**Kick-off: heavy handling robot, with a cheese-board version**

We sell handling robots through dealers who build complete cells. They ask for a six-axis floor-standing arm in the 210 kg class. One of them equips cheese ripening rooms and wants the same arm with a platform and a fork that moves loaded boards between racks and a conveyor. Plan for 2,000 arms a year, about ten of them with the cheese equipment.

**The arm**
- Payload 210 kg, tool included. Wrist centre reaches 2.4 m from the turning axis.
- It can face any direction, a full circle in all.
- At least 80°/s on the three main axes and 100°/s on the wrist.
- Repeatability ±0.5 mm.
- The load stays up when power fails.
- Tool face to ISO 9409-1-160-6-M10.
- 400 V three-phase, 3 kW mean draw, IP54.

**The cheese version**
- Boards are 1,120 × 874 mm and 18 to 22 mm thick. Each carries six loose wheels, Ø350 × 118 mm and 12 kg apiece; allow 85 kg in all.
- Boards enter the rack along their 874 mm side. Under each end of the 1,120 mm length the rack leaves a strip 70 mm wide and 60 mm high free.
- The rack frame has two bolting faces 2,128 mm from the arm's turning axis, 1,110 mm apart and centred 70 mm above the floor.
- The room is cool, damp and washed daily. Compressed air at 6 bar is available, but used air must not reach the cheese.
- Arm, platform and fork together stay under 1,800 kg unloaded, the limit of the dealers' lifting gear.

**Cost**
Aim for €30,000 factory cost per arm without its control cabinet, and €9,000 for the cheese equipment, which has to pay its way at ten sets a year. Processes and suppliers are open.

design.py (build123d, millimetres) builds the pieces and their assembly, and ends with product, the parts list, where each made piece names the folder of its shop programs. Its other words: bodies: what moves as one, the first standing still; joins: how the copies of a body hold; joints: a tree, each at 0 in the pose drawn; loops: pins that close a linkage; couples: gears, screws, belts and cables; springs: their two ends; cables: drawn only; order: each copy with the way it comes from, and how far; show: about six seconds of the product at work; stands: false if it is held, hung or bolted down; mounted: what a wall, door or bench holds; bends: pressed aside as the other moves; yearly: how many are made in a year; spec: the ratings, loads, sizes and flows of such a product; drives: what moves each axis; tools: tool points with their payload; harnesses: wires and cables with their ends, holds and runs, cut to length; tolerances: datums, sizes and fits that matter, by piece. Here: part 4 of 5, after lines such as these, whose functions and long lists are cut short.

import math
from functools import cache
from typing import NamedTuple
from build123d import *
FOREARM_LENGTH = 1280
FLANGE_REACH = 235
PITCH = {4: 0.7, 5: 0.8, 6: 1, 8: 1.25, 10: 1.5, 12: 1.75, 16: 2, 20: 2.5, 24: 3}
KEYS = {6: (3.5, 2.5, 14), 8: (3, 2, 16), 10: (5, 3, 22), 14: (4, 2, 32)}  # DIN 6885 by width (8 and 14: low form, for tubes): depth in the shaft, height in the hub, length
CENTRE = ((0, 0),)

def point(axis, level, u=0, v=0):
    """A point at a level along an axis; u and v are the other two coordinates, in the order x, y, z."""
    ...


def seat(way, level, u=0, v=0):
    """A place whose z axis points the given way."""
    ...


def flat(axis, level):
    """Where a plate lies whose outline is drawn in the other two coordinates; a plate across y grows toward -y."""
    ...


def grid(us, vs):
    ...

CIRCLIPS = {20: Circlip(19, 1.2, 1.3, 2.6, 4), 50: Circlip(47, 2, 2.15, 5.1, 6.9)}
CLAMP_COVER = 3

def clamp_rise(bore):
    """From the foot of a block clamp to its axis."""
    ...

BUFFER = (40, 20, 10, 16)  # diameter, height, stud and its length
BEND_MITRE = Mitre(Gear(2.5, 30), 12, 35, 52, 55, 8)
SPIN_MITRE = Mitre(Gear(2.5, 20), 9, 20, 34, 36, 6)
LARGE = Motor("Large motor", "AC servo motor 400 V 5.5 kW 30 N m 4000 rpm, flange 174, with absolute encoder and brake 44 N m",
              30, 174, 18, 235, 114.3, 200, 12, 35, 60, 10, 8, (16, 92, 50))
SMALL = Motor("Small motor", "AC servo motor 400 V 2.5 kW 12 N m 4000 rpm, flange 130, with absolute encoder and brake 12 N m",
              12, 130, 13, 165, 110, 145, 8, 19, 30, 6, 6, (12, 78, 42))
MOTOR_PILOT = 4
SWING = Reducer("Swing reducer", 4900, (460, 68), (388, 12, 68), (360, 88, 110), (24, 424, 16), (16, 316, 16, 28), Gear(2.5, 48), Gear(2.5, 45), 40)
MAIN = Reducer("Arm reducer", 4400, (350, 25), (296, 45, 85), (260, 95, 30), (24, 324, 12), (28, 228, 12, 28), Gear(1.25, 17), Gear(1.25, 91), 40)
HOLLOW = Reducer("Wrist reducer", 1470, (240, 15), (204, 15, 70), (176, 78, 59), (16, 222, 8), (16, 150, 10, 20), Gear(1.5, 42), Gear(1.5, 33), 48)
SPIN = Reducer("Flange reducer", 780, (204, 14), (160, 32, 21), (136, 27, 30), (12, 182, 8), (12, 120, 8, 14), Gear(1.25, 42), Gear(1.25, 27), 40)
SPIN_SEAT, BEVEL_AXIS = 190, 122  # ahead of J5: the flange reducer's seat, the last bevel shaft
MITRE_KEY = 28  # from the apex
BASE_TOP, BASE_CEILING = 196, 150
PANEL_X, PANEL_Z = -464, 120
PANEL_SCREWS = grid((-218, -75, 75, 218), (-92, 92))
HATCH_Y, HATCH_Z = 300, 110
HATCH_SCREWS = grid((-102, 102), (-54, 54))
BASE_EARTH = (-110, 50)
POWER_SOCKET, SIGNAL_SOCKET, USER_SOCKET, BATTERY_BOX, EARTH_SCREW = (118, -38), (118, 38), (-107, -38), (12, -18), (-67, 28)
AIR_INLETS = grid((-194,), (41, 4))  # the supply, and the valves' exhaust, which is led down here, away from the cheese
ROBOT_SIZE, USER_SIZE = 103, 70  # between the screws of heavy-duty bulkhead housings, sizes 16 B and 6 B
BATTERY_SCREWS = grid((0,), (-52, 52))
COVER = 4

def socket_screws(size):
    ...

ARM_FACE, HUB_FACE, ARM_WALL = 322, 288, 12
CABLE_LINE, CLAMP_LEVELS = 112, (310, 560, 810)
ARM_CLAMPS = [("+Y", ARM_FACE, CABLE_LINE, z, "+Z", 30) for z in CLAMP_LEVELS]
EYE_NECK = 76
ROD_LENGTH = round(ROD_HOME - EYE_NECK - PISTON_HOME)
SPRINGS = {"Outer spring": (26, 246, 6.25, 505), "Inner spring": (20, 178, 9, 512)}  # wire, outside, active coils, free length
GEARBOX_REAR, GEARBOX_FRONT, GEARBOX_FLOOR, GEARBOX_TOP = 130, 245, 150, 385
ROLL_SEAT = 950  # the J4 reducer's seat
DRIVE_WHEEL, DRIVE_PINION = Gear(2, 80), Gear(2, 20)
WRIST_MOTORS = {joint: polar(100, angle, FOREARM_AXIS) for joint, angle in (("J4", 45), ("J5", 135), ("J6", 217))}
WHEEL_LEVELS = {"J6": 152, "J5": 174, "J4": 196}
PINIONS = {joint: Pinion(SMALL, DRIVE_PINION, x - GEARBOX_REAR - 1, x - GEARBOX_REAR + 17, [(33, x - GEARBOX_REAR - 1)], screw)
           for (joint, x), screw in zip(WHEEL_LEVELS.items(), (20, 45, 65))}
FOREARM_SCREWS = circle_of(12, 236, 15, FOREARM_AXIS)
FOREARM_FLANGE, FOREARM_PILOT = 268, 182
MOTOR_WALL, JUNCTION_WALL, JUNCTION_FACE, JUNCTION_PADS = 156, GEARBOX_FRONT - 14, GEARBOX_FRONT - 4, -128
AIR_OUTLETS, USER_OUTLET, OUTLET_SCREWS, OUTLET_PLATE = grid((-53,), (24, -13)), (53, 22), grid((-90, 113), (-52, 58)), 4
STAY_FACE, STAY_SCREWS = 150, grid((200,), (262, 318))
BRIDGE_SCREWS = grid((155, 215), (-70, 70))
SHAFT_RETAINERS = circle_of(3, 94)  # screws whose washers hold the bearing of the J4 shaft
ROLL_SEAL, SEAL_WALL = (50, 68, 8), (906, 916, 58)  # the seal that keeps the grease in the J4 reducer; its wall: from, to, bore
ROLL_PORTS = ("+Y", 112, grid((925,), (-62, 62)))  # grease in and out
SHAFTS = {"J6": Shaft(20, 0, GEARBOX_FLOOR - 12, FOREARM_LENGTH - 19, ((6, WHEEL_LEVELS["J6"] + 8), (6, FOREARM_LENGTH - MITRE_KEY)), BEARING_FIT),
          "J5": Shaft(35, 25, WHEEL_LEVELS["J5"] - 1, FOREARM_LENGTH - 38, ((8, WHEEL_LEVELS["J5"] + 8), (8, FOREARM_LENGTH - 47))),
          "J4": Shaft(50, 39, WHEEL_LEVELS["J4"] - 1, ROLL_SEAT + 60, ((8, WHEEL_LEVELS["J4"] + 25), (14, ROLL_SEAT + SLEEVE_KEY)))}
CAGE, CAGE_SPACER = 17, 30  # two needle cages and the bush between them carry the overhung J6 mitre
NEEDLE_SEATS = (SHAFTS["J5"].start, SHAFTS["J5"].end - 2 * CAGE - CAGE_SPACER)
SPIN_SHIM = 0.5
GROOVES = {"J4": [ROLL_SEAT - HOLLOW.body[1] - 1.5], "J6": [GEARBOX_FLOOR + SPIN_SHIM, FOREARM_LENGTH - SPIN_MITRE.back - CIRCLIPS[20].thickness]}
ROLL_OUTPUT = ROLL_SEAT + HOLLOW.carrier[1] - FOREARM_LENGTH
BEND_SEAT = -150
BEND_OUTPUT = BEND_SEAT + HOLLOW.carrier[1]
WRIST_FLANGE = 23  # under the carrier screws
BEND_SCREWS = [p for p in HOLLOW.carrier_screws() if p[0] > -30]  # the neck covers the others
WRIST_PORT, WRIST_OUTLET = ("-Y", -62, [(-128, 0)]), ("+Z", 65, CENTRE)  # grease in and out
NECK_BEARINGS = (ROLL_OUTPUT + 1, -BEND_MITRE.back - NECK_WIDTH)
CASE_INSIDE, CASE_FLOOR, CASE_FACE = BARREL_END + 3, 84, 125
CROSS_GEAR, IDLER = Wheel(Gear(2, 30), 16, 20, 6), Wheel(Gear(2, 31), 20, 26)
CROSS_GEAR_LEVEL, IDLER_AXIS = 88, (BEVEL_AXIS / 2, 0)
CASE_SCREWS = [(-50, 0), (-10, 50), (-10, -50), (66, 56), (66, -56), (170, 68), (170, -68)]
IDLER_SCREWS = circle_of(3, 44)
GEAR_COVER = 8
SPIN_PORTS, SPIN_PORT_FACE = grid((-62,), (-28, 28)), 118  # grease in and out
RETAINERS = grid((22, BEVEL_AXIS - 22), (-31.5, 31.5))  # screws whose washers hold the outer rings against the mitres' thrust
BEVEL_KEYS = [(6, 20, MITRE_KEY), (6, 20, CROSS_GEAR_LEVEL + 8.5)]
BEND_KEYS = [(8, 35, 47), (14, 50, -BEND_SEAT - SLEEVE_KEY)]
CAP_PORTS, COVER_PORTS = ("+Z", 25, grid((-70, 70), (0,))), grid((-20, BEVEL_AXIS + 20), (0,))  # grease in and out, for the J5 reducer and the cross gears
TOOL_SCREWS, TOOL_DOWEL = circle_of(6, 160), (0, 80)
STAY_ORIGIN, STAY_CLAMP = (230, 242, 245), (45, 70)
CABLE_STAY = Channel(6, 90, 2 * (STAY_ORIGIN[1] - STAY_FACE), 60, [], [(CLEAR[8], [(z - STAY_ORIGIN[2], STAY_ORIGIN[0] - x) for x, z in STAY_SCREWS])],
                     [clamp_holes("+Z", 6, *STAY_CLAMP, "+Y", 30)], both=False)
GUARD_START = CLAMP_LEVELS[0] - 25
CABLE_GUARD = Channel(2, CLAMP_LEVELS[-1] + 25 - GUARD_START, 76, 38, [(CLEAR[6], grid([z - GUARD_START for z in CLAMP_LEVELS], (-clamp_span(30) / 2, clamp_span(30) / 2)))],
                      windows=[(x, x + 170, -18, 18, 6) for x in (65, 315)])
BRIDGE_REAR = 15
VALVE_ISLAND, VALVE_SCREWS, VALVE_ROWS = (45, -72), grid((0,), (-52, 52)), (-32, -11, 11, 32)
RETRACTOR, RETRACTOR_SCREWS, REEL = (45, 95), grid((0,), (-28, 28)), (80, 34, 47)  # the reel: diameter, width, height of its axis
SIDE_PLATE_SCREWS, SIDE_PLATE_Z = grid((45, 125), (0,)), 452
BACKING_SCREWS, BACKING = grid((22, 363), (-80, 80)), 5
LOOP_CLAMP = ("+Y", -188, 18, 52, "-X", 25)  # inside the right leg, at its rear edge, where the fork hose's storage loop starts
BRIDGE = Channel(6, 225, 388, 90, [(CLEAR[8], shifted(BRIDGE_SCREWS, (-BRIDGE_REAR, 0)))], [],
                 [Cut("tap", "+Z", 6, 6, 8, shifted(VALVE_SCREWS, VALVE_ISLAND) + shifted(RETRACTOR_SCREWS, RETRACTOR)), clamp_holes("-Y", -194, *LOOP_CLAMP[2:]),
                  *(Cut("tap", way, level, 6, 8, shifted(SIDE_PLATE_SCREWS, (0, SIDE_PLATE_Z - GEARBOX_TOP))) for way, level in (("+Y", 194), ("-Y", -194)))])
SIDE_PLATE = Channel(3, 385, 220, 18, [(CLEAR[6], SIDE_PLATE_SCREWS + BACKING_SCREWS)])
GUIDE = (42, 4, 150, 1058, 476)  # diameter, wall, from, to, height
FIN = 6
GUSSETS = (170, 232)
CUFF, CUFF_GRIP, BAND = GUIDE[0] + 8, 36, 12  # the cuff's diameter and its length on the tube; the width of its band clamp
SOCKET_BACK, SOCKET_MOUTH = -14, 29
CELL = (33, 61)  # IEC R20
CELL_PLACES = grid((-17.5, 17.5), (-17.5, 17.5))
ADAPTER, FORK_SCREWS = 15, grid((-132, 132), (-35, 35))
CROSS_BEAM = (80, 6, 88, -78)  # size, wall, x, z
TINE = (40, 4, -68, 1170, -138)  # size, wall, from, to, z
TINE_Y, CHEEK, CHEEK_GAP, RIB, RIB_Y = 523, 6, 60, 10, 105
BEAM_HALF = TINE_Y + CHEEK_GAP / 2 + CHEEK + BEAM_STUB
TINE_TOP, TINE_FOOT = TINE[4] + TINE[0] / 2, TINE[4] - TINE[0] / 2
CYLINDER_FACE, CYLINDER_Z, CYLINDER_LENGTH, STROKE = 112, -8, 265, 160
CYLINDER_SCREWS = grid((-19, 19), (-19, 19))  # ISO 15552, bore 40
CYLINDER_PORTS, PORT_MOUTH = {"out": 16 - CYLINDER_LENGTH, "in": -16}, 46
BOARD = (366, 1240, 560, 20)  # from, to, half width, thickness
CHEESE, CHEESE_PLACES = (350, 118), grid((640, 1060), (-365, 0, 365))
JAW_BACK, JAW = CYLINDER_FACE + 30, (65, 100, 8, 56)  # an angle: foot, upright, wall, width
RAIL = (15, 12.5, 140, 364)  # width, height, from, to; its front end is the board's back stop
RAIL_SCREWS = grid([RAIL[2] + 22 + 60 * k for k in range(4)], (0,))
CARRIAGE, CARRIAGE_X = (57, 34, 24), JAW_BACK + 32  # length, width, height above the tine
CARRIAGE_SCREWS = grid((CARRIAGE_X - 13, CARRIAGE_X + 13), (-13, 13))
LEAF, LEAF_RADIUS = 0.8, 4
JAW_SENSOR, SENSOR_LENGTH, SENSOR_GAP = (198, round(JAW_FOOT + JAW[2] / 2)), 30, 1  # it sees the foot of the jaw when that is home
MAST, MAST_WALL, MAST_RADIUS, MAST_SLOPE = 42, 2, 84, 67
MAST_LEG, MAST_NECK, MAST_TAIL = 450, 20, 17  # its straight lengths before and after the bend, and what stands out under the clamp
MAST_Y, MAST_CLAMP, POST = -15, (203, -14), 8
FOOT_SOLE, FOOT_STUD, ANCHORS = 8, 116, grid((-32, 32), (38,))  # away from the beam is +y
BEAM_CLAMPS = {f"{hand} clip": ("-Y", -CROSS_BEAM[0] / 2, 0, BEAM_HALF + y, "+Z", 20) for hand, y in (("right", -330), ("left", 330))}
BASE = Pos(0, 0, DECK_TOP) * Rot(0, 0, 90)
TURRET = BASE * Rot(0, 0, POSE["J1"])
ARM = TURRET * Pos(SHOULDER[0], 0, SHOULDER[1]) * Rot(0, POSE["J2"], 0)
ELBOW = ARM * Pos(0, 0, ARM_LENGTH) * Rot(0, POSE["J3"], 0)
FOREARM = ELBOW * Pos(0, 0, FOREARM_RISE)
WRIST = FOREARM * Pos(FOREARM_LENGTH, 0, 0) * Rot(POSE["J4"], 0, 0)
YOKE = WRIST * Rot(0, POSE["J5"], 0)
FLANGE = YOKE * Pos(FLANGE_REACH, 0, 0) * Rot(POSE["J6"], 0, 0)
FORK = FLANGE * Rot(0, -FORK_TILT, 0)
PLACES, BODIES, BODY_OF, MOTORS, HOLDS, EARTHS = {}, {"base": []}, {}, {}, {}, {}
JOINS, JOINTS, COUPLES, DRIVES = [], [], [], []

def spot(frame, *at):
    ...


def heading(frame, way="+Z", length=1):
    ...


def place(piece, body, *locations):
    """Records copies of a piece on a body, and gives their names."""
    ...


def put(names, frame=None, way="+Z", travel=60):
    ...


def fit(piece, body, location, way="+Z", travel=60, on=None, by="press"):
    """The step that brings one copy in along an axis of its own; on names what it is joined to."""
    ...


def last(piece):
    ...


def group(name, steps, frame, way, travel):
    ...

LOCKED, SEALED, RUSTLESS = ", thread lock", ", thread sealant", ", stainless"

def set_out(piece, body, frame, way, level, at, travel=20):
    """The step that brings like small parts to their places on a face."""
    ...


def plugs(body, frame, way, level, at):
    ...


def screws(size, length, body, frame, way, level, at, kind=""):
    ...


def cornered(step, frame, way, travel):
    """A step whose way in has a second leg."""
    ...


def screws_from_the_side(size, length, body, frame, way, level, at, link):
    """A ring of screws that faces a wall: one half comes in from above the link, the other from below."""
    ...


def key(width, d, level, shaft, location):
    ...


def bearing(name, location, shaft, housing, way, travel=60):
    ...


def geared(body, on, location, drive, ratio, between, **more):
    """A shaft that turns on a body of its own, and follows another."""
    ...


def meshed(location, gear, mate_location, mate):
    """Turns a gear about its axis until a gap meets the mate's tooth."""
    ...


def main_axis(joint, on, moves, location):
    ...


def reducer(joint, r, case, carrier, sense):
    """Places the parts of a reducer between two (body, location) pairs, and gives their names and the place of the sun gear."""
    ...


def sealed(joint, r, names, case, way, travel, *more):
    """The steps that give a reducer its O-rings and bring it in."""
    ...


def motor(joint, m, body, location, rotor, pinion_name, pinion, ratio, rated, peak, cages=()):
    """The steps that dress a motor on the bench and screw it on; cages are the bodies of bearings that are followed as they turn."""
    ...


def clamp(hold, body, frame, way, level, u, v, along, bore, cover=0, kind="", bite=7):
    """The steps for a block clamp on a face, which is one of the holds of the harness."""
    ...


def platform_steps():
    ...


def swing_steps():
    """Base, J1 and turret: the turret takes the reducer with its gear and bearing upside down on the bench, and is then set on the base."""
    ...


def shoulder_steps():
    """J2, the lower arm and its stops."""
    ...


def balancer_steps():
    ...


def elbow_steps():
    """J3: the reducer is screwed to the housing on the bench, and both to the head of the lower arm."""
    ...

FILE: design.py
def wrist_steps():
    """The three drive trains, the forearm round them, and J4 to J6."""
    along = lambda level: FOREARM * seat("+X", level)
    main_axis("J4", "elbow", "wrist", along(ROLL_SEAT))
    main_axis("J5", "wrist", "yoke", WRIST * seat("+Y", 0))
    main_axis("J6", "yoke", "flange", YOKE * seat("+X", SPIN_SEAT))
    cases = {"J4": ("elbow", along(ROLL_SEAT)), "J5": ("yoke", YOKE * seat("+Y", BEND_SEAT)), "J6": ("yoke", YOKE * seat("+X", SPIN_SEAT))}
    roll, roll_sun = reducer("J4", HOLLOW, cases["J4"], ("wrist", WRIST * seat("+X", ROLL_SEAT - FOREARM_LENGTH)), 1)
    bend, bend_sun = reducer("J5", HOLLOW, cases["J5"], ("wrist", WRIST * seat("+Y", BEND_SEAT)), -1)
    spin, spin_sun = reducer("J6", SPIN, cases["J6"], ("flange", FLANGE * seat("+X", SPIN_SEAT - FLANGE_REACH)), 1)
    roll += place("Wrist reducer sun gear", "J4 shaft", roll_sun)
    bend += place("Wrist reducer sun gear", "J5 input", bend_sun)
    spin += place("Flange reducer sun gear", "J6 input", spin_sun)
    geared("J4 shaft", "elbow", roll_sun, "J4", HOLLOW.ratio, [roll[-1], roll[1]], unit=True)
    geared("J5 input", "wrist", bend_sun, "J5 crank 1", -HOLLOW.planet.teeth / HOLLOW.sun.teeth, [bend[-1], bend[4]], unit=True)
    geared("J6 input", "yoke", spin_sun, "J6", SPIN.ratio, [spin[-1], spin[1]], unit=True)
    JOINS.extend([[roll[-1], "J4 drive shaft-1", "press"], [bend[-1], "J5 input shaft-1", "press"]])  # keyed transition fits

    # From each reducer back to its motor, every gear is turned to mesh with the one before.
    large, small = BEND_MITRE.gear, SPIN_MITRE.gear
    bend_input = bend_sun * seat("-Z", -BEND_SEAT)
    bend_mitre = meshed(WRIST * seat("-X", 0), large, bend_input, large)
    spin_input = spin_sun * Pos(0, 0, BEVEL_AXIS - SPIN_SEAT)
    bevel = meshed(YOKE * seat("+Y", 0, BEVEL_AXIS, 0), small, spin_input, small)
    idler = meshed(YOKE * seat("+Y", CASE_FLOOR + 0.3, *IDLER_AXIS), IDLER.gear, bevel, CROSS_GEAR.gear)
    cross = meshed(YOKE * seat("+Y", 0), CROSS_GEAR.gear, idler, IDLER.gear)
    spin_mitre = meshed(WRIST * seat("-X", 0), small, cross, small)
    shafts = {"J6": spin_mitre * seat("-Z", FOREARM_LENGTH), "J5": bend_mitre * seat("-Z", FOREARM_LENGTH), "J4": roll_sun * Pos(0, 0, -ROLL_SEAT)}

    def shaft_key(joint, end):
        width, level = SHAFTS[joint].keys[end]
        return key(width, SHAFTS[joint].d, level, f"{joint} drive shaft-1", shafts[joint])

    def circlip(joint, k, way):
        return fit(f"Circlip {SHAFTS[joint].d}", f"{joint} shaft", shafts[joint] * Pos(0, 0, GROOVES[joint][k]), way, 90, f"{joint} drive shaft-1", "snap")

    def drive_gear(joint):
        return [shaft_key(joint, 0), fit(f"{joint} drive gear", f"{joint} shaft", shafts[joint] * Pos(0, 0, WHEEL_LEVELS[joint]), "-Z", on=f"{joint} drive shaft-1")]

    # The forearm is built on the bench from the outer shaft inward, so that the press's anvil reaches the rear end of each shaft.
    bench = [fit("J4 drive shaft", "J4 shaft", shafts["J4"], None), bearing("6010", along(GEARBOX_FRONT - 5), ("J4 shaft", "J4 drive shaft-1"), ("elbow", "Forearm-1"), "-Z", 80),
             fit("Forearm", "elbow", FOREARM, "+X", 800), set_out("Large washer M6", "elbow", FOREARM, "-X", GEARBOX_FRONT - 5, SHAFT_RETAINERS),
             screws(6, 12, "elbow", FOREARM, "-X", GEARBOX_FRONT - 5 - 1.6, SHAFT_RETAINERS, LOCKED), *drive_gear("J4"),
             fit("Needle bearing HK3516", "J4 shaft", along(SHAFTS["J4"].start), "-Z", 30, "J4 drive shaft-1"), plugs("elbow", FOREARM, *ROLL_PORTS),
             fit("Lip seal 50", "elbow", FOREARM * seat("-X", SEAL_WALL[1]), "-Z", 120, "Forearm-1"), circlip("J4", 0, "+Z"), shaft_key("J4", 1),
             *sealed("J4", HOLLOW, roll, cases["J4"], "+Z", 150), screws(8, 30, "elbow", cases["J4"][1], "+Z", HOLLOW.flange[1], HOLLOW.case_screws())]
    middle = [fit("J5 drive shaft", "J5 shaft", shafts["J5"], None), *drive_gear("J5"), fit("Needle bearing HK2016", "J5 shaft", along(NEEDLE_SEATS[0]), "-Z", 30, "J5 drive shaft-1")]
    rear, front = (bearing("6207", WRIST * seat("+X", level), ("J5 shaft", "J5 drive shaft-1"), ("wrist", "Bearing spacer-1"), "+Z", -level) for level in NECK_BEARINGS)
    bench += [*group("J5 drive shaft", middle, FOREARM, "-X", 1150), rear,
              fit("Bearing spacer", "wrist", WRIST * seat("+X", 0), travel=260, on="Wrist housing-1", by="glue"),  # faced to length here, to set the mitres' backlash
              front, shaft_key("J5", 1), fit("Large mitre gear", "J5 shaft", bend_mitre, "-Z", on="J5 drive shaft-1")]
    inner = [fit("J6 drive shaft", "J6 shaft", shafts["J6"], None), *drive_gear("J6"), circlip("J6", 0, "-Z"), fit("Shim 20", "J6 shaft", along(GEARBOX_FLOOR), "-Z", 30),
             bearing("6004", along(SHAFTS["J6"].start), ("J6 shaft", "J6 drive shaft-1"), ("elbow", "Elbow housing-1"), "-Z")]
    bench += [*group("J6 drive shaft", inner, FOREARM, "-X", 1200),
              *(fit(piece, "J6 needle cage", along(NEEDLE_SEATS[1] + level), travel=100) for piece, level in (("Needle cage", 0), ("Cage spacer", CAGE), ("Needle cage", CAGE + CAGE_SPACER))),
              circlip("J6", 1, "+Z"),
              cornered(shaft_key("J6", 1) | {"travel": 4.5}, FOREARM, "+X", 40), fit("Small mitre gear", "J6 shaft", spin_mitre, "-Z", on="J6 drive shaft-1")]
    steps = [*group("forearm", bench, FOREARM, "+X", 150), *screws_from_the_side(12, 40, "elbow", ELBOW, "+X", FOREARM_FLANGE, FOREARM_SCREWS, FOREARM),
             fit("Wrist housing", "wrist", WRIST, "+X", 300), *screws_from_the_side(10, 40, "wrist", WRIST, "+X", ROLL_OUTPUT + WRIST_FLANGE, HOLLOW.carrier_screws(), WRIST),
             plugs("wrist", WRIST, *WRIST_PORT), *group("yoke", [fit("Wrist yoke", "yoke", YOKE, None), plugs("yoke", YOKE, "-X", SPIN_PORT_FACE, SPIN_PORTS)], YOKE, "+X", 300)]

    for body, location, inner in (("J6 cross shaft", cross, ("wrist", "Wrist housing-1")), ("J6 bevel shaft", bevel, ("yoke", "Wrist yoke-1"))):
        bench = [fit("Bevel shaft", body, location, None)]
        shaft = (body, last("Bevel shaft"))
        bench += [bearing("6206", location * Pos(0, 0, SPIN_MITRE.back), shaft, inner, "-Z"), bearing("6206", location * Pos(0, 0, CASE_FLOOR - 16), shaft, ("yoke", "Wrist yoke-1"), "+Z"),
                  *(key(*k, shaft[1], location) for k in BEVEL_KEYS), fit("Small mitre gear", body, location, "-Z", on=shaft[1]),
                  fit("Cross gear", body, location * Pos(0, 0, CROSS_GEAR_LEVEL), on=shaft[1])]
        steps += group(body, bench, YOKE, "+Y", 130)
    for at in RETAINERS:  # the washers slide in under the gears
        steps.append(cornered(set_out("Large washer M6", "yoke", YOKE, "+Y", CASE_FLOOR, [at]) | {"from": heading(YOKE, "+X"), "travel": IDLER_AXIS[0] - at[0]}, YOKE, "+Y", 60))
        steps.append(screws(6, 12, "yoke", YOKE, "+Y", CASE_FLOOR + 1.6, [at], LOCKED) | {"travel": 60})
    pin = YOKE * seat("+Y", 0, *IDLER_AXIS)
    steps += [*group("idler", [fit("Idler gear", "J6 idler", idler, None), fit("Needle bearing HK2016", "J6 idler", idler * Pos(0, 0, 2), on="Idler gear-1")], YOKE, "+Y", 60),
              fit("Gear cover", "yoke", YOKE * flat("Y", CASE_FACE + GEAR_COVER), "-Z"), screws(6, 20, "yoke", YOKE, "+Y", CASE_FACE + GEAR_COVER, CASE_SCREWS),
              fit("Idler pin", "yoke", pin, travel=80), screws(6, 16, "yoke", pin, "+Z", CASE_FACE + GEAR_COVER + 8, IDLER_SCREWS), plugs("yoke", YOKE, "+Y", CASE_FACE + GEAR_COVER, COVER_PORTS)]

    shaft = ("J5 input", "J5 input shaft-1")
    bench = [fit("J5 input shaft", "J5 input", bend_input, None), bearing("6010", bend_input * Pos(0, 0, BEND_MITRE.back), shaft, ("wrist", "Wrist housing-1"), "-Z"),
             *(key(*k, shaft[1], bend_input) for k in BEND_KEYS), fit("Large mitre gear", "J5 input", bend_input, "-Z", on=shaft[1])]
    cap = YOKE * seat("-Y", BEND_SEAT)
    steps += [*group("J5 input", bench, WRIST, "-Y", 130), fit("Shim", "wrist", WRIST * seat("+Y", BEND_OUTPUT), "-Z", 100),
              *sealed("J5", HOLLOW, bend, cases["J5"], "-Z", 120), *screws_from_the_side(10, 40, "wrist", WRIST, "+Y", BEND_OUTPUT + WRIST_FLANGE, BEND_SCREWS, YOKE),
              fit("Wrist cap", "yoke", cap), screws(8, 45, "yoke", cap, "+Z", 14, HOLLOW.case_screws()), screws(8, 8, "yoke", cap, *CAP_PORTS, SEALED), plugs("wrist", WRIST, *WRIST_OUTLET)]
    tool = FLANGE * seat("+X", 0)
    steps += [*sealed("J6", SPIN, spin, cases["J6"], "+Z", 80, key(SPIN_MITRE.key, SPIN_MITRE.bore, MITRE_KEY, spin[-1], spin_input),
                      fit("Small mitre gear", "J6 input", spin_input, "-Z", on=spin[-1])),
              screws(8, 30, "yoke", cases["J6"][1], "+Z", SPIN.flange[1], SPIN.case_screws()),
              *group("tool flange", [fit("Tool flange", "flange", tool, None), fit("Dowel", "flange", tool * Pos(*TOOL_DOWEL, -12), on="Tool flange-1")], tool, "+Z", 60),
              screws(8, 20, "flange", tool, "+Z", -9, SPIN.carrier_screws())]

    geared("J5 shaft", "wrist", along(FOREARM_LENGTH + NECK_BEARINGS[1]), "J5 input", -1, ["Large mitre gear-1", "Large mitre gear-2"])
    geared("J6 bevel shaft", "yoke", bevel, "J6 input", -1, ["Small mitre gear-3", "Small mitre gear-4"])
    geared("J6 idler", "yoke", idler, "J6 bevel shaft", -CROSS_GEAR.gear.teeth / IDLER.gear.teeth, ["Idler gear-1", "Cross gear-2"])
    geared("J6 cross shaft", "yoke", cross, "J6 idler", -IDLER.gear.teeth / CROSS_GEAR.gear.teeth, ["Cross gear-1", "Idler gear-1"])
    geared("J6 needle cage", "wrist", along(NEEDLE_SEATS[1] + 8), "J5", 1, ["Small mitre gear-1", "Small mitre gear-2"])
    geared("J6 shaft", "J6 needle cage", along(NEEDLE_SEATS[1] + 8), "J6 cross shaft", 1, ["Small mitre gear-1", "Small mitre gear-2"])
    shares = {"J4": {}, "J5": {"J5 front bearing": "J4"}, "J6": {"J6 front bearing": "J4", "J6 rear bearing": "J6 needle cage"}}
    step_up = DRIVE_WHEEL.teeth / DRIVE_PINION.teeth
    for joint, r, sockets, peak in (("J6", SPIN, 180, 1900), ("J5", HOLLOW, 180, 3600), ("J4", HOLLOW, 0, 3600)):
        location = ELBOW * seat("+X", GEARBOX_REAR, *WRIST_MOTORS[joint])
        rotor = meshed(location, DRIVE_PINION, shafts[joint], DRIVE_WHEEL)
        bench, bring, fasten = motor(joint, SMALL, "elbow", location * Rot(0, 0, sockets), rotor, f"{joint} pinion", PINIONS[joint], step_up * r.ratio, r.rated, peak, shares[joint])
        aside = (location.position - along(GEARBOX_REAR).position).normalized() * 5  # clear of the gears that the pinion passes
        steps += [bench, {"put": bring["put"], "path": [heading(ELBOW, "-X", MOTOR_PILOT), list(aside), heading(ELBOW, "-X", 110)]}, fasten]
        chain = {**shares[joint], f"{joint} rotor": f"{joint} shaft"}
        for on, (body, drive) in zip(["elbow", *chain], chain.items()):
            geared(body, on, rotor, drive, -step_up, [f"{joint} pinion-1", f"{joint} drive gear-1"])
        if joint != "J4":
            DRIVES[-1]["with"] = {"J5": "J4", "J6": "J5"}[joint]  # the J6 motor turns with J4 too
    return steps


PANEL = BASE * flat("X", PANEL_X - COVER) * Pos(0, PANEL_Z)
OUTLETS = ELBOW * flat("X", JUNCTION_FACE)
STAY = ELBOW * Plane(STAY_ORIGIN, x_dir=(0, 0, 1), z_dir=(-1, 0, 0)).location
VALVES = ELBOW * Pos(BRIDGE_REAR + VALVE_ISLAND[0], VALVE_ISLAND[1], GEARBOX_TOP + BRIDGE.thickness)
REEL_FOOT = ELBOW * Pos(BRIDGE_REAR + RETRACTOR[0], RETRACTOR[1], GEARBOX_TOP + BRIDGE.thickness)


def on_panel(at):
    return PANEL * seat("-Z", 0, *at) * Rot(0, 0, 90 * (at == USER_SOCKET))


def on_elbow(at):
    return OUTLETS * Pos(*at, OUTLET_PLATE)


def screwed_socket(piece, body, location, size):
    return [fit(piece, body, location), screws(4, 10, body, location, "+Z", 4, socket_screws(size))]


def air_union(body, location, wall):
    return [fit("Air fitting", body, location), fit("Lock nut M16", body, location * seat("-Z", -wall))]


def wiring_steps():
    """Clamps and sockets for the harness, then the covers."""
    steps = [fit("Cable stay", "elbow", STAY, "+Y"), screws(8, 20, "elbow", ELBOW, "+Y", STAY_FACE + CABLE_STAY.thickness, STAY_SCREWS, LOCKED)]
    steps += clamp("stay", "elbow", STAY, "+Z", CABLE_STAY.thickness, *STAY_CLAMP, "-Y", 30)
    blocks, fixings = zip(*(clamp(f"arm {k}", "lower arm", ARM, *c, CABLE_GUARD.thickness) for k, c in enumerate(ARM_CLAMPS, 1)))
    guard = Plane((CABLE_LINE, ARM_FACE + 2 * clamp_rise(30) + CABLE_GUARD.thickness, GUARD_START), x_dir=(0, 0, 1), z_dir=(0, -1, 0))
    steps += [*blocks, fit("Cable guard", "lower arm", ARM * guard.location, "-Z"), *fixings]
    bench = [fit("Outlet plate", "elbow", OUTLETS, None), *screwed_socket("User socket", "elbow", on_elbow(USER_OUTLET), USER_SIZE)]
    for at in AIR_OUTLETS:
        bench += air_union("elbow", on_elbow(at), OUTLET_PLATE)
    steps += [*group("outlet plate", bench, ELBOW, "+X", 60), cornered(screws(6, 16, "elbow", OUTLETS, "+Z", OUTLET_PLATE, OUTLET_SCREWS), ELBOW, "-Y", 400)]
    bench = [fit("Connector panel", "base", PANEL, None), *screwed_socket("User socket", "base", on_panel(USER_SOCKET), USER_SIZE),
             screws(6, 20, "base", PANEL, "+Z", COVER, [EARTH_SCREW]), fit("Nut M6", "base", on_panel(EARTH_SCREW))]
    EARTHS["panel"] = last("Screw M6x20")
    for at in AIR_INLETS:
        bench += air_union("base", on_panel(at), COVER)
    for at in (POWER_SOCKET, SIGNAL_SOCKET):
        bench += screwed_socket("Panel socket", "base", on_panel(at), ROBOT_SIZE)
    box = on_panel(BATTERY_BOX)
    bench += [fit("Battery box", "base", box, travel=80), put(place("Battery cell", "base", *(box * Pos(*p, 4 - CELL[1]) for p in CELL_PLACES)), box, travel=80),
              fit("Battery lid", "base", box), screws(4, 20, "base", box, "+Z", 12, BATTERY_SCREWS)]
    steps += [*group("connector panel", bench, BASE, "-X", 100), screws(6, 12, "base", PANEL, "-Z", 0, PANEL_SCREWS)]
    for way, level in (("+Y", HATCH_Y), ("-Y", -HATCH_Y)):
        hatch = BASE * seat(way, level, 0, HATCH_Z)
        steps += [fit("Hatch cover", "base", hatch), screws(6, 12, "base", hatch, "+Z", COVER, HATCH_SCREWS)]
    return steps


def dress_steps():
    bridge, mouth = ELBOW * Pos(BRIDGE_REAR, 0, GEARBOX_TOP), ELBOW * seat("+X", GUIDE[3], 0, GUIDE[4])
    bench = [fit("Valve bridge", "elbow", bridge, None), fit("Guide fin", "elbow", ELBOW * flat("Y", FIN / 2), "+Y", on="Valve bridge-1", by="weld"),
             fit("Guide tube", "elbow", ELBOW * seat("+X", 0, 0, GUIDE[4]), "+Y", on="Guide fin-1", by="weld")]
    for x, angle in grid(GUSSETS, (0, 180)):
        bench.append(fit("Guide gusset", "elbow", ELBOW * Pos(x, 0) * Rot(0, 0, angle) * flat("X", -FIN / 2), "+X", on=["Valve bridge-1", "Guide fin-1"], by="weld"))
    block, fixings = clamp("hose loop", "elbow", bridge, *LOOP_CLAMP, CLAMP_COVER, RUSTLESS, BRIDGE.thickness)
    steps = [*group("hose guide", bench, ELBOW, "+Z", 80), screws(8, 20, "elbow", ELBOW, "+Z", GEARBOX_TOP + BRIDGE.thickness, BRIDGE_SCREWS, LOCKED),
             fit("Tube grommet", "elbow", ELBOW * seat("-X", GUIDE[2], 0, GUIDE[4]), "+Z", 20, "Guide tube-1"), fit("Tube cuff", "elbow", mouth, on="Guide tube-1"),
             fit("Band clamp", "elbow", mouth * Rot(0, 0, -70) * Pos(0, 0, -(CUFF_GRIP + BAND) / 2), on="Tube cuff-1", by="clamp"),
             block, fit("Clamp cover", "elbow", PLACES["Cable clamp 25"][-1] * Pos(0, 0, 2 * clamp_rise(25))), fixings,
             fit("Valve island", "elbow", VALVES), screws(6, 16, "elbow", VALVES, "+Z", 10, VALVE_SCREWS),
             fit("Hose retractor", "elbow", REEL_FOOT), screws(6, 10, "elbow", REEL_FOOT, "+Z", 4, RETRACTOR_SCREWS)]
    for way, side in (("+Y", -1), ("-Y", 1)):
        face = ELBOW * seat(way, side * (BRIDGE.width / 2 + BACKING + SIDE_PLATE.thickness), BRIDGE_REAR, SIDE_PLATE_Z)
        bench = [fit("Side plate", "elbow", face, None), fit("Backing plate", "elbow", face * Pos(0, 0, SIDE_PLATE.thickness)),
                 set_out("Spacer sleeve", "elbow", face, "+Z", SIDE_PLATE.thickness, BACKING_SCREWS + SIDE_PLATE_SCREWS), screws(6, 16, "elbow", face, "-Z", 0, BACKING_SCREWS),
                 *(set_out(piece, "elbow", face, "+Z", SIDE_PLATE.thickness + BACKING + lift, BACKING_SCREWS) for piece, lift in (("Washer M6", 0), ("Nut M6", 1.6)))]
        steps += [*group(f"side plate {way}", bench, face, "-Z", 60), screws(6, 16, "elbow", face, "-Z", 0, SIDE_PLATE_SCREWS)]
    return steps


MAST_FOOT = FORK * Pos(point("Y", MAST_Y, *MAST_CLAMP)) * Rot(0, MAST_SLOPE - 90, 0) * Pos(0, 0, -MAST_TAIL)
MAST_MOUTH = MAST_FOOT * Pos(-MAST_RADIUS, 0, MAST_LEG) * Rot(0, -MAST_SLOPE, 0) * Pos(MAST_RADIUS, 0, MAST_NECK)


def cylinder_place(side):
    return FORK * seat("+X", CYLINDER_FACE, side * TINE_Y, CYLINDER_Z)


def sensor_place(side):
    return FORK * seat("+Y" if side > 0 else "-Y", side * (TINE_Y + JAW[3] / 2 + SENSOR_GAP), *JAW_SENSOR)


def fork_steps():
    tool = FLANGE * seat("+X", 0)
    weld = lambda piece, location, way, on: fit(piece, "flange", location, way, 120, on, "weld")
    steps = [fit("Centring ring", "flange", tool), fit("Fork adapter", "flange", tool),
             screws(10, 35, "flange", tool, "+Z", ADAPTER, TOOL_SCREWS)]
    beam = FORK * seat("+Y", -BEAM_HALF, *CROSS_BEAM[2:])
    bench = [fit("Fork beam", "flange", beam, None)]
    bench += [weld("Fork rib", FORK * flat("Y", side * RIB_Y + RIB / 2), "+Y", "Fork beam-1") for side in (-1, 1)]
    bench.append(weld("Fork plate", tool * Pos(0, 0, ADAPTER), "-Z", ["Fork rib-1", "Fork rib-2"]))
    bench.append(weld("Hose post", FORK * flat("Y", MAST_Y - clamp_rise(MAST)), "+Y", "Fork beam-1"))
    block, fixings = clamp("mast", "flange", MAST_FOOT, "+Y", -clamp_rise(MAST), 0, MAST_TAIL, "-Z", MAST, kind=RUSTLESS)
    clamps = [block, fit("Hose mast", "flange", MAST_FOOT, on=HOLDS.pop("mast")["by"], by="clamp"), fixings, fit("Hose gland", "flange", MAST_MOUTH, travel=30, on="Hose mast-1")]
    for hold, c in BEAM_CLAMPS.items():
        clamps += clamp(hold, "flange", beam, *c, kind=RUSTLESS)
    for side, hand in ((-1, "right"), (1, "left")):
        cheek = lambda offset: FORK * flat("Y", side * (TINE_Y + offset * (CHEEK_GAP + CHEEK) / 2) + CHEEK / 2)
        outward, way = ("-Z", "+Y") if side > 0 else ("+Z", "-Y")
        bench.append(weld("Fork cheek", cheek(-1), outward, "Fork beam-1"))
        bench.append(weld("Tine", FORK * seat("+X", TINE[2], side * TINE_Y, TINE[4]), "-Y", "Fork beam-1"))
        bench.append(weld("Fork sole", FORK * Pos(0, side * TINE_Y, TINE_FOOT - CHEEK), "-Z", [last("Tine"), last("Fork cheek")]))
        bench.append(weld("Cylinder plate", cylinder_place(side), "+Y", ["Fork beam-1", last("Fork cheek")]))
        bench.append(weld("Fork cheek", cheek(1), outward, ["Fork beam-1", last("Fork sole"), last("Cylinder plate")]))
        bench.append(weld("Beam cap", FORK * seat(way, side * BEAM_HALF, *CROSS_BEAM[2:]), "+Z", "Fork beam-1"))
        jaw, location, track, sensor = f"{hand} clamp", cylinder_place(side), FORK * Pos(0, side * TINE_Y, TINE_TOP), sensor_place(side)
        washer, foot = location * Pos(0, 0, JAW_BACK - CYLINDER_FACE + JAW[2]), track * Pos(JAW_BACK, 0, CARRIAGE[2])
        unit = place("Clamp cylinder barrel", "flange", location * Rot(0, 0, 90 + 90 * side)) + place("Clamp cylinder rod", jaw, location)
        clamps += [fit("Guide rail", "flange", track, travel=120), screws(4, 12, "flange", track, "+Z", RAIL[1] - 5.5, RAIL_SCREWS, RUSTLESS + LOCKED),
                   fit("Guide carriage", jaw, track, "+X", 240), put(unit, location, "-Z"), screws(6, 20, "flange", location, "+Z", RIB, CYLINDER_SCREWS, RUSTLESS),
                   fit("Clamp leaf", jaw, foot, "+X", 120), fit("Clamp jaw", jaw, foot * Pos(0, 0, LEAF) * flat("Y", JAW[3] / 2), "+Y", 130),
                   screws(4, 14, jaw, track, "+Z", CARRIAGE[2] + LEAF + JAW[2], CARRIAGE_SCREWS, RUSTLESS + LOCKED),
                   fit("Washer M8", jaw, washer), screws(8, 25, jaw, washer, "+Z", 1.6, CENTRE, RUSTLESS + LOCKED),  # tightened last, so that the rod finds its own line
                   fit("Jaw sensor", "flange", sensor), fit("Lock nut M12", "flange", sensor * Pos(0, 0, (CHEEK_GAP - JAW[3]) / 2 - SENSOR_GAP + CHEEK))]
        JOINTS.append({"name": jaw, "type": "slide", "on": "flange", "moves": jaw, "at": spot(location), "axis": heading(location), "range": [0, STROKE]})
        DRIVES.append({"joint": jaw, "by": unit, "rated": 630, "peak": 750, "speed": 300})
    steps += [*group("fork", bench, tool, "+Z", 80), screws(12, 30, "flange", tool, "-Z", 0, FORK_SCREWS, RUSTLESS), *clamps,
              fit("Cheese board", "flange", FORK * Pos(0, 0, TINE_TOP), on=["Tine-1", "Tine-2"], by="rests")]
    return steps + [fit("Cheese", "flange", FORK * Pos(*p, TINE_TOP + BOARD[3]), on="Cheese board-1", by="rests") for p in CHEESE_PLACES]


# Flange sealant closes the faces of forearm, gear cover, idler pin and cable pipe, and the gear rooms are filled with grease; neither is drawn
ORDER = platform_steps() + swing_steps() + shoulder_steps() + balancer_steps() + elbow_steps() + wrist_steps() + wiring_steps() + dress_steps() + fork_steps()

# ================================================================ wiring
# The cabinet holds the mains breaker, a fuse for each supply, the six-axis amplifier, the brake relay and the stop chain that cuts the amplifier; its cables end at the base.
# Supplies, all from the cabinet:  400 V motor power, in a working cycle 10 A rms each for J1 to J3 and 5.5 A for J4 to J6, on the power socket
#                                    (J1 to J3 draw up to 14 A rms with the rated payload, and 45 A for under a second)
#                                  90 V brake release, 0.5 A a brake, in each motor's power cable
#                                  5 V for the pulse coders, 0.3 A each, with their serial lines on the signal socket
#                                  24 V for the valves, 0.2 A, on the user socket; air at 6 bar on the air inlet
# The four cells in the base keep the pulse coders' count; their 6 V goes through two splices to each coder cable's pins in the signal socket.
def socket(on, by, location, level=0, way="+Z", **more):
    return {"on": on, "by": by, "at": spot(location, 0, 0, level), "out": heading(location, way), **more}


def breakout(frame, at, way):
    return {"at": spot(frame, *at), "along": heading(frame, way)}


def valve_cable(start, end):
    cores = (("valves 0V", "blue"), ("clamp", "green"), ("release", "white"), ("valves 24V", "brown"), ("right home", "grey"), ("left home", "pink"))
    return {"kind": "6x0.25 robot cable", "d": 5.8, "from": start, "to": end, "cores": [[net, str(pin), str(pin), colour, 0.2] for pin, (net, colour) in enumerate(cores, 1)]}


def sensor_cable(hand):
    cores = (("valves 24V", "brown"), ("valves 0V", "blue"), (f"{hand} home", "black"))
    return {"kind": "3x0.25 robot cable", "d": 4, "from": f"{hand} input", "to": f"{hand} sensor", "cores": [[net, str(pin), str(pin), colour, 0.02] for pin, (net, colour) in enumerate(cores, 1)]}


def hose(start, end, colour="blue", d=8):
    return {"kind": f"{colour} PU hose {d}x{d - 2}", "d": d, "from": start, "to": end}


AIR_LINES = ("air", "exhaust")

def arm_harness():
    inside = {"way": "-Z", "row": heading(PANEL, "+X")}
    ends = {"power": socket("Panel socket-1", "heavy-duty 40", on_panel(POWER_SOCKET), SOCKET_BACK, amps=16, mm2=2.5, keyed="coding pins", **inside),
            "signal": socket("Panel socket-2", "heavy-duty 40", on_panel(SIGNAL_SOCKET), SOCKET_BACK, amps=16, keyed="coding pins", **inside),
            "user in": socket("User socket-2", "heavy-duty 6", on_panel(USER_SOCKET), SOCKET_BACK, "-Z", amps=16, row=heading(PANEL, "+Y"), fitted_in_place=True),
            "user out": socket("User socket-1", "heavy-duty 6", on_elbow(USER_OUTLET), SOCKET_BACK, "-Z", amps=16, row=heading(ELBOW, "+Y"), fitted_in_place=True),
            **{f"{line} in": socket(f"Air fitting-{k + 3}", "fitting", on_panel(AIR_INLETS[k]), -20, "-Z") for k, line in enumerate(AIR_LINES)},
            **{f"{line} out": socket(f"Air fitting-{k + 1}", "fitting", on_elbow(AIR_OUTLETS[k]), -20, "-Z") for k, line in enumerate(AIR_LINES)},
            "cells": socket("Battery box-1", "lead", on_panel(BATTERY_BOX), 1 - CELL[1], **inside),
            "earth": socket(EARTHS["panel"], "ring M6", on_panel(EARTH_SCREW), -COVER, "+Y", row=heading(PANEL)),
            "base earth": socket(EARTHS["base"], "ring M6", BASE * Pos(*BASE_EARTH), BASE_CEILING, "+Y", row=heading(BASE, "-Z"))}
    cables, exits = [], {"J1": (TURRET, "-Z"), "J2": (TURRET, "-X"), "J3": (ELBOW, "+X"), "J4": (ELBOW, "+X"), "J5": (ELBOW, "-Z"), "J6": (ELBOW, "-Z")}
    for k, (joint, way_out) in enumerate(exits.items()):
        m, frame, location = MOTORS[joint]
        size, d, amps = (2.5, 10.5, 10) if m is LARGE else (1.5, 9, 5.5)
        power = [(f"{joint} U", "brown", amps), (f"{joint} V", "black", amps), (f"{joint} W", "grey", amps), ("PE", "green-yellow", 0),
                 (f"{joint} brake+", "red 0.5 mm2", 0.5), (f"{joint} brake-", "white 0.5 mm2", 0.5)]
        coder = [("5V", "red", 0.3), ("0V", "blue", 0.3), (f"{joint} data+", "green", 0.02), (f"{joint} data-", "yellow", 0.02), ("6V", "pink", 0.01), ("cells 0V", "grey", 0.01)]
        for end, plug, mouth, source, kind, across, cores in ((joint, "M23 6", m.sockets[0], "power", f"6x{size}", d, power), (f"{joint} coder", "M12 8", m.sockets[1], "signal", "6x0.25", 5.8, coder)):
            ends[end] = socket(frame, plug, location * Pos(mouth), 0, "+X", exit=heading(*way_out), keyed="labelled, and cut to length")
            cables.append({"kind": f"{kind} screened robot cable", "d": across, "from": source, "to": end,
                           "cores": [[net, str(6 * k + pin), str(pin), colour, current] for pin, (net, colour, current) in enumerate(cores, 1)]})
    holds = {name: hold for name, hold in HOLDS.items() if name not in ("hose loop", *BEAM_CLAMPS)}
    holds |= {"turret fan": breakout(TURRET, (-128, -140, 428), "-Y"), "right fan": breakout(ELBOW, (110, -120, 5), "-Y")}
    sleeved = lambda *via: {"via": list(via), "cover": "sleeve"}
    runs = [sleeved("power", 245, "base"), sleeved("signal", 260, "base"), ["user in", 245, "base"],
            ["air in", 350, spot(BASE, -395, -135, 150), "base"], ["exhaust in", 340, spot(BASE, -395, -135, 128), "base"], ["earth", 320, "base"],
            ["cells", 105, "6V splice", 42, "cells 0V splice", 85, "signal"],
            ["base earth", 270, spot(BASE, -130, 85, 95), "base"],
            sleeved("base", 755, spot(BASE, -90, -12, 75), spot(TURRET, -12, -16, 190), spot(TURRET, -12, -16, 380), spot(TURRET, -75, -20, 470), "right post"),
            ["right post", 35, "turret fan"], ["turret fan", 218, "J1"], ["turret fan", 268, "J1 coder"],
            *(["turret fan", 625, spot(TURRET, -105, -265, 410), spot(TURRET, 60, -278, 405), spot(TURRET, 150, -240, 470), end] for end in ("J2", "J2 coder")),
            sleeved("base", 705, spot(BASE, -80, 8, 70), spot(TURRET, 6, 10, 190), spot(TURRET, 6, 10, 380), spot(TURRET, 35, 70, 445), "left post", 260, spot(TURRET, 80, 295, 440), "left wall",
                    780, spot(TURRET, 395, 330, 520), spot(TURRET, 440, 325, 720), "arm 1", 251, "arm 2", 251, "arm 3",
                    725, spot(ARM, 70, 400, 1050), spot(ELBOW, 120, 470, 200), "stay", 420, spot(ELBOW, 85, 160, 250), "gearbox"),
            ["gearbox", 158, "user out"], ["gearbox", 208, "air out"], ["gearbox", 228, "exhaust out"], sleeved("gearbox", 210, "right fan"),
            *(["right fan", 270, spot(ELBOW, 125, -195, -75), end] for end in ("J3", "J3 coder")), ["right fan", 205, "J6"], ["right fan", 255, "J6 coder"],
            ["right fan", 335, spot(ELBOW, 55, -225, 120), "J5"], ["right fan", 380, spot(ELBOW, 55, -225, 120), "J5 coder"],
            ["stay", 225, "J4"], ["stay", 275, "J4 coder"]]
    wires = [["PE", f"power.{pin}", f"{stud}.1", "2.5 mm2 green-yellow"] for pin, stud in ((39, "base earth"), (40, "earth"))]
    for pole, (net, colour, y) in enumerate((("6V", "red", 20), ("cells 0V", "black", 60)), 1):
        splice = f"{net} splice"
        ends[splice] = {"by": "splice", **breakout(BASE, (-365, y, 170), "+Y")}
        wires += [[net, f"cells.{pole}", f"{splice}.1", f"AWG22 {colour}", 0.06],
                  *([net, f"{splice}.1", f"signal.{6 * k + 4 + pole}", f"AWG24 {colour}", 0.01] for k in range(len(exits)))]
    return {"name": "Arm", "after": HOLDS["arm 3"]["by"], "ends": ends, "holds": holds, "runs": runs, "wires": wires, "cables": cables + [valve_cable("user in", "user out"), *(hose(f"{line} in", f"{line} out") for line in AIR_LINES)]}


def tool_harnesses():
    """The air line to the base, the leads from the elbow to the valves, and the blue hose to the fork."""
    supply = {"name": "Air line", "ends": {"inlet": socket("Air fitting-3", "fitting", on_panel(AIR_INLETS[0]), 20),
                                           "mains": {"by": "open", "at": spot(BASE, -700, 220, -25), "out": [1, 0.2, 0.25]}},
              "runs": [["inlet", 545, spot(BASE, -600, -150, 115), spot(BASE, -650, -50, 55), "mains"]], "cables": [hose("inlet", "mains")]}
    on_valves = lambda by, way, level, *at: socket("Valve island-1", by, VALVES * seat(way, level, *at))
    valves = {"name": "Valve leads",
              "ends": {"user": socket("User socket-1", "heavy-duty 6", on_elbow(USER_OUTLET), SOCKET_MOUTH, amps=16, row=heading(ELBOW, "+Y")),
                       "coils": on_valves("M12 8", "+X", 36, VALVE_ROWS[3], 47),
                       **{line: socket(f"Air fitting-{k + 1}", "fitting", on_elbow(AIR_OUTLETS[k]), 20) for k, line in enumerate(AIR_LINES)},
                       **{f"valve {line}": on_valves("fitting", "+X", 36, VALVE_ROWS[2], z) for line, z in zip(AIR_LINES, (40, 54))}},
              "holds": {"low": breakout(ELBOW, (420, -45, 45), "+X"), "high": breakout(ELBOW, (245, -55, 515), "-X")},
              "runs": [["user", 145, "low"], ["air", 165, "low"], ["exhaust", 175, "low"], ["high", 145, "coils"], *(["high", 185, f"valve {line}"] for line in AIR_LINES),
                       {"via": ["low", 730, spot(ELBOW, 500, -85, 115), spot(ELBOW, 535, -100, 240), spot(ELBOW, 470, -72, 410), spot(ELBOW, 385, -58, 505), "high"], "cover": "spiral"}],
              "cables": [valve_cable("user", "coils"), *(hose(line, f"valve {line}", "black") for line in AIR_LINES)]}
    hands = {"right": -1, "left": 1}
    ports = {f"{hand} {stroke}": socket(f"Clamp cylinder barrel-{k + 1}", "fitting", PLACES["Clamp cylinder barrel"][k] * seat("+X", PORT_MOUTH, 0, level))
             for k, hand in enumerate(hands) for stroke, level in CYLINDER_PORTS.items()}
    ends = ports | {f"valve {name}": on_valves("fitting", "+X", 40, y, 21) for name, y in zip(ports, VALVE_ROWS)}
    for k, (hand, side) in enumerate(hands.items()):
        ends[f"{hand} sensor"] = socket(f"Jaw sensor-{k + 1}", "lead", sensor_place(side), SENSOR_LENGTH)
        ends[f"{hand} input"] = on_valves("M8 3", "+X", 36, VALVE_ROWS[k], 47) | {"keyed": "labelled", "fitted_in_place": True}
    holds = {name: HOLDS[name] for name in ("hose loop", *BEAM_CLAMPS)}
    holds |= {"gland": {"by": "Hose gland-1", **breakout(MAST_MOUTH, (0, 0, 5 - MAST_NECK), "-Z")}, "fan": breakout(MAST_FOOT, (0, 0, -25), "-Z")}
    # The blue hose slides in the guide tube. A loop behind the tube stores the metre that it winds round the wrist with J4 and J6 at their ends,
    # and the retractor's cord draws it back
    loop = [spot(ELBOW, *p) for p in ((-100, -165, 440), (-490, -190, 445), (-600, -80, 440), (-490, 30, 455), *((x, 0, GUIDE[4]) for x in (40, 600, 950, GUIDE[3] + 20)))]
    leads = zip((*(f"valve {name}" for name in ports), "right input", "left input"), (235, 245, 275, 280, 160, 190))
    runs = [*([end, length, "hose loop"] for end, length in leads),
            {"via": ["hose loop", 2700, *loop, "gland", 580, spot(MAST_FOOT, 0, 0, MAST_LEG), spot(MAST_FOOT, 0, 0, MAST_TAIL), "fan"], "cover": "blue sleeve"}]
    for (hand, side), length in zip(hands.items(), (380, 410)):
        clip = f"{hand} clip"
        runs += [["fan", length, clip], [clip, 155, f"{hand} in"], [clip, 305, f"{hand} out"],
                 [clip, 505, *(spot(FORK, x, side * y, z) for x, y, z in ((8, 470, -80), (8, 575, -82), (100, 615, -84))), f"{hand} sensor"]]
    fork = {"name": "Fork hose", "ends": ends, "holds": holds, "runs": runs,
            "cables": [hose(f"valve {name}", name, d=10) for name in ports] + [sensor_cable(hand) for hand in hands]}
    return [supply, valves, fork]


HARNESSES = [arm_harness(), *tool_harnesses()]


# ================================================================ the list of pieces
YELLOW, GREY, STAINLESS, BLACKENED, BLUE = "#f0c814 paint", "#3a3d3c paint", "stainless steel", "blackened steel", "#1468b8"


def made(material, finish, *names):
    return {name: {"folder": name.lower().replace(" ", "_"), "material": material, "finish": finish} for name in names}


def thread(d, start, end, at=(0, 0), male=False, pitch=None):
    return {"male": male, "d": d, "pitch": pitch or PITCH[d], "from": [*at, start], "to": [*at, end]}


def bought(name, finish, material="steel", **more):
    return {"bought": name, "finish": finish, "material": material, **more}


def motor_pieces(m, grams):
    threads = {"frame": [thread(4, -m.length, 12 - m.length, p) for p in m.cap_screws], "rotor": [thread(m.end_screw, m.shaft_length, m.shaft_length - 20)]}
    finishes = {"frame": "black paint", "stator": "copper", "rotor": "steel", "brake": "zinc steel", "encoder": "black plastic", "bearing": "steel"}
    return {f"{m.name} {part}": bought(m.bought, finish, grams=g, threads=threads.get(part, [])) for (part, finish), g in zip(finishes.items(), grams)}


def reducer_pieces(r):
    name = f"two-stage cycloidal reducer {r.flange[0]} mm, {r.rated} N m, ratio {r.ratio:.1f}, with angular-contact main bearings"
    size, depth = r.carrier_ring[2:]
    threads = {"carrier": [thread(size, r.carrier[1], r.carrier[1] - depth, p) for p in r.carrier_screws()],
               "case": [thread(r.case_ring[2], 0, 30, p) for p in r.case_screws()] * (r is SWING)}
    parts = [piece.removeprefix(r.name + " ") for piece in PLACES if piece.startswith(r.name)]
    return {f"{r.name} {part}": bought(name, BLACKENED if part == "case" else "steel", threads=threads.get(part, [])) for part in parts}


def standard_pieces():
    pieces = {}
    for name in PLACES:
        kind, _, size = name.partition(",")[0].rpartition(" ")
        if kind == "Screw":
            pieces[name] = {"bought": f"ISO4762 {size}", "finish": STAINLESS if RUSTLESS in name else BLACKENED}
        elif kind == "Washer":
            pieces[name] = {"bought": f"ISO7089 {size}"}
        elif kind == "Large washer":
            pieces[name] = bought(f"large washer ISO 7093 {size}", "zinc steel")
        elif kind == "O-ring":
            pieces[name] = {"bought": f"ORING {size}", "material": "rubber NBR"}
        elif kind == "Key":
            depth, height, length = KEYS[int(size)]
            pieces[name] = bought(f"parallel key DIN 6885 {size} x {depth + height:g}, {length} long", "steel")
        elif kind == "Needle bearing":
            pieces[name] = bought(f"drawn cup needle bearing {size}", "steel")
        elif kind == "Circlip":
            pieces[name] = bought(f"circlip DIN 471 {size} x {CIRCLIPS[int(size)].thickness}", BLACKENED, "spring steel", flexible=True)
        elif kind == "Cable clamp":
            pieces[name] = bought(f"split block cable clamp DIN 3015, bore {size}", "black plastic", "PP")
        elif kind.startswith("Bearing") and size == "ring":
            pieces[name] = bought(f"deep groove ball bearing {name.split()[1]}-2RS", "steel")
    return pieces


LINEAR_GUIDE = f"stainless linear guide, profile rail size 15 x {RAIL[3] - RAIL[2]} with sealed ball carriage"
PIECES = {
    **made("ductile iron", GREY, "Base"),
    **made("ductile iron", YELLOW, "Turret", "Lower arm", "Balancer can", "Balancer head", "Wrist housing", "Wrist yoke"),
    **made("ductile iron", BLACKENED, "Balancer piston", "Stop pawl"),
    **made("aluminium A356", YELLOW, "Elbow housing", "Forearm"),
    **made("aluminium 6061-T6", YELLOW, "Wrist cap", "Gear cover"),
    **made("mild steel S235", GREY, "Connector panel", "Hatch cover"),
    **made("mild steel S235", YELLOW, "Balancer end cover", "Cable stay", "Cable guard"),
    **made("steel C45", YELLOW, "Rod eye"),
    **made("steel C45", BLACKENED, "Cable pipe", "Tool flange", "Stop block", "Bearing spacer"),
    **made("case-hardening steel 16MnCr5", BLACKENED, "Trunnion pin", "Rod pin", "Idler pin"),
    **made("alloy steel 42CrMo4", "steel", "Balancer rod", "Bevel shaft", "J5 input shaft", "J4 drive shaft"),
    **made("case-hardening steel 16MnCr5", "steel", "Centre gear", "Swing pinion", "Input gear", "Cross gear", "Idler gear", "J5 drive shaft", "J6 drive shaft",
           *(f"{joint} {gear}" for joint in SHAFTS for gear in ("pinion", "drive gear"))),
    **made("PC-ABS V0", "#c4161c plastic", "Large motor cap", "Small motor cap"),
    **made("stainless spring steel 301", STAINLESS, "Clamp leaf"),
    **made("acrylic", "#141a86 plastic", "Backing plate"),
    # The floor beams are too long for the passivating bath, and are pickled with paste
    **made("stainless steel 304", STAINLESS, "Deck", "Deck rib", "Platform end", "Platform skirt", "Floor beam", "Floor tie", "Foot plate", "Foot block",
           "Valve bridge", "Side plate", "Guide fin", "Guide gusset", "Guide tube", "Centring ring", "Fork adapter", "Fork plate", "Fork rib", "Fork beam", "Fork cheek", "Tine", "Cylinder plate", "Hose post"),
    **motor_pieces(LARGE, (7000, 10500, 8500, 2600, 300, 250)), **motor_pieces(SMALL, (2900, 4200, 3200, 1100, 300, 120)),
    **reducer_pieces(SWING), **reducer_pieces(MAIN), **reducer_pieces(HOLLOW), **reducer_pieces(SPIN), **standard_pieces(),
    "Large mitre gear": bought("hardened mitre gear, module 2.5, 30 teeth, bore 35 with keyway", "steel"),
    "Small mitre gear": bought("hardened mitre gear, module 2.5, 20 teeth, bore 20 with keyway", "steel"),
    "Nut M6": {"bought": "ISO4032 M6", "finish": BLACKENED},
    "Dowel": {"bought": "ISO2338 10x24"},
    "Lip seal": bought("rotary shaft seal DIN 3760 90 x 110 x 12", "black rubber", "rubber NBR"),
    "Lip seal 50": bought("rotary shaft seal DIN 3760 50 x 68 x 8", "black rubber", "rubber NBR"),
    "Rod bush": bought("bronze plain bush 40 x 46 x 60", "bronze", "bronze"),
    "Buffer": bought("rubber buffer 40 x 20 with M10 stud", "black rubber", "rubber NR", threads=[thread(BUFFER[2], 0, -BUFFER[3], male=True)]),
    "Stop bush": bought("hardened spacer bush 17 x 30 d9 x 21", BLACKENED),
    "Spacer sleeve": bought("spacer sleeve 6.4 x 10 x 5", "zinc steel"),
    "Tube grommet": bought("push-on hose guide with bell mouth, for tube 42", "black plastic", "PA6"),
    "Tube cuff": bought("polyurethane hose cuff with bell mouth, for tube 42", f"{BLUE} plastic", "rubber PU"),
    "Hose gland": bought(f"push-on hose gland with bell mouth, for tube {MAST}", f"{BLUE} plastic", "PA6"),
    "Clamp cover": bought("cover plate for block clamp DIN 3015, group 3", STAINLESS, "stainless steel 304"),
    "Band clamp": bought("worm-drive hose clip DIN 3017, 40 to 60", STAINLESS, "stainless steel 304"),
    "Hose retractor": bought("spring cord retractor, 20 N, 1.6 m of cord, with cable grip", "black plastic", "PA6", grams=550),
    "Shim": bought("shim ring DIN 988 63 x 80 x 1", "steel"),
    "Levelling foot": bought("stainless levelling foot M20, plate 140 with anchor holes", STAINLESS, "stainless steel 304", threads=[thread(20, FOOT_STUD, 20, male=True)]),
    "Nut M20": {"bought": "ISO4032 M20", "finish": STAINLESS},
    "Floor anchor": bought("stainless resin floor anchor, 12 mm", STAINLESS, "stainless steel 316"),
    "Panel socket": bought("heavy-duty bulkhead socket 16 B, 40 crimp contacts 500 V 16 A", "grey paint", "aluminium", grams=180),
    "User socket": bought("heavy-duty bulkhead socket 6 B, 6 crimp contacts 500 V 16 A", "grey paint", "aluminium", grams=120),
    "Air fitting": bought("bulkhead push-in union for 8 mm hose, M16 thread", "zinc steel", "brass", threads=[thread(16, 0, -20, male=True, pitch=1.5)]),
    "Lock nut M16": bought("lock nut M16 x 1.5 for bulkhead fittings", "zinc steel", "brass", threads=[thread(16, 0, 5, pitch=1.5)]),
    "Needle cage": bought("needle roller and cage bearing K 20 x 26 x 17", "steel"),
    "Cage spacer": bought(f"hardened spacer bush 20.5 x 25 x {CAGE_SPACER}", "steel"),
    "Shim 20": bought(f"shim ring DIN 988 20 x 28 x {SPIN_SHIM}", "steel"),
    "Battery box": bought("panel battery box for 4 D cells, 6 V, with 0.5 A resettable fuse", "black plastic", "ABS"),
    "Battery lid": bought("lid of the panel battery box", "black plastic", "ABS"),
    "Battery cell": bought("alkaline D cell LR20 1.5 V", "zinc steel", grams=140),
    "Valve island": bought("valve island, four 5/2 solenoid valves 24 V 1 W, 6 bar, with two sensor sockets", "grey plastic", "aluminium", grams=700),
    "Clamp cylinder barrel": bought(f"pneumatic cylinder ISO 15552, bore 40, stroke {STROKE}, 6 bar", "aluminium", "aluminium", grams=1000,
                                    threads=[thread(6, 0, -16, p) for p in CYLINDER_SCREWS]),
    "Clamp cylinder rod": bought(f"pneumatic cylinder ISO 15552, bore 40, stroke {STROKE}, 6 bar", "chrome", grams=480,
                                 threads=[thread(8, JAW_BACK - CYLINDER_FACE, JAW_BACK - CYLINDER_FACE - 18)]),
    "Guide rail": bought(LINEAR_GUIDE, STAINLESS, "stainless steel 420"),
    "Guide carriage": bought(LINEAR_GUIDE, STAINLESS, "stainless steel 420", threads=[thread(4, CARRIAGE[2], CARRIAGE[2] - 6, p) for p in CARRIAGE_SCREWS]),
    "Jaw sensor": bought("inductive proximity sensor M12 x 1, 24 V PNP, range 4 mm, with lead", "black plastic", "stainless steel 304", grams=25,
                         threads=[thread(12, 0, SENSOR_LENGTH - 5, male=True, pitch=1)]),
    "Lock nut M12": bought("lock nut M12 x 1 for sensors", "chrome", "stainless steel 304", threads=[thread(12, 0, 5, pitch=1)]),
    "Cheese board": bought("spruce ripening board", "spruce", "spruce", prop=True),
    "Cheese": bought("Gouda wheel 12 kg", "#ecc968 plastic", "cheese", grams=12000, prop=True),
    **made("spring steel", "black paint", *SPRINGS),
    **made("stainless steel 304", STAINLESS, "Fork sole", "Beam cap", "Clamp jaw", "Inner beam", "Beam flange", "Cable duct"),
    **made("mild steel S235", YELLOW, "Outlet plate"),
    **made("stainless steel 304", f"{BLUE} paint", "Hose mast"),
}
PIECES["Balancer rod"]["threads"] = [thread(24, ROD_LENGTH + 32, ROD_LENGTH + 6, male=True)]
PIECES["Clamp leaf"]["flexible"] = True
PIECES["Rod eye"]["threads"] = [thread(24, 6 - EYE_NECK, 38 - EYE_NECK)]


def seat_tolerances(cuts):
    """Bearing seats are fine-bored to H7; the pilots of reducers and motors are circle-milled to H8."""
    return {"general": "ISO 2768-mK",
            "features": [{"at": spot(seat(c.way, c.level, *p), c.d / 2, 0, -c.depth / 2), "size": "H8" if c.d > 100 else "H7", "ra": 1.6}
                         for c in cuts if c.kind == "bore" for p in c.at]}
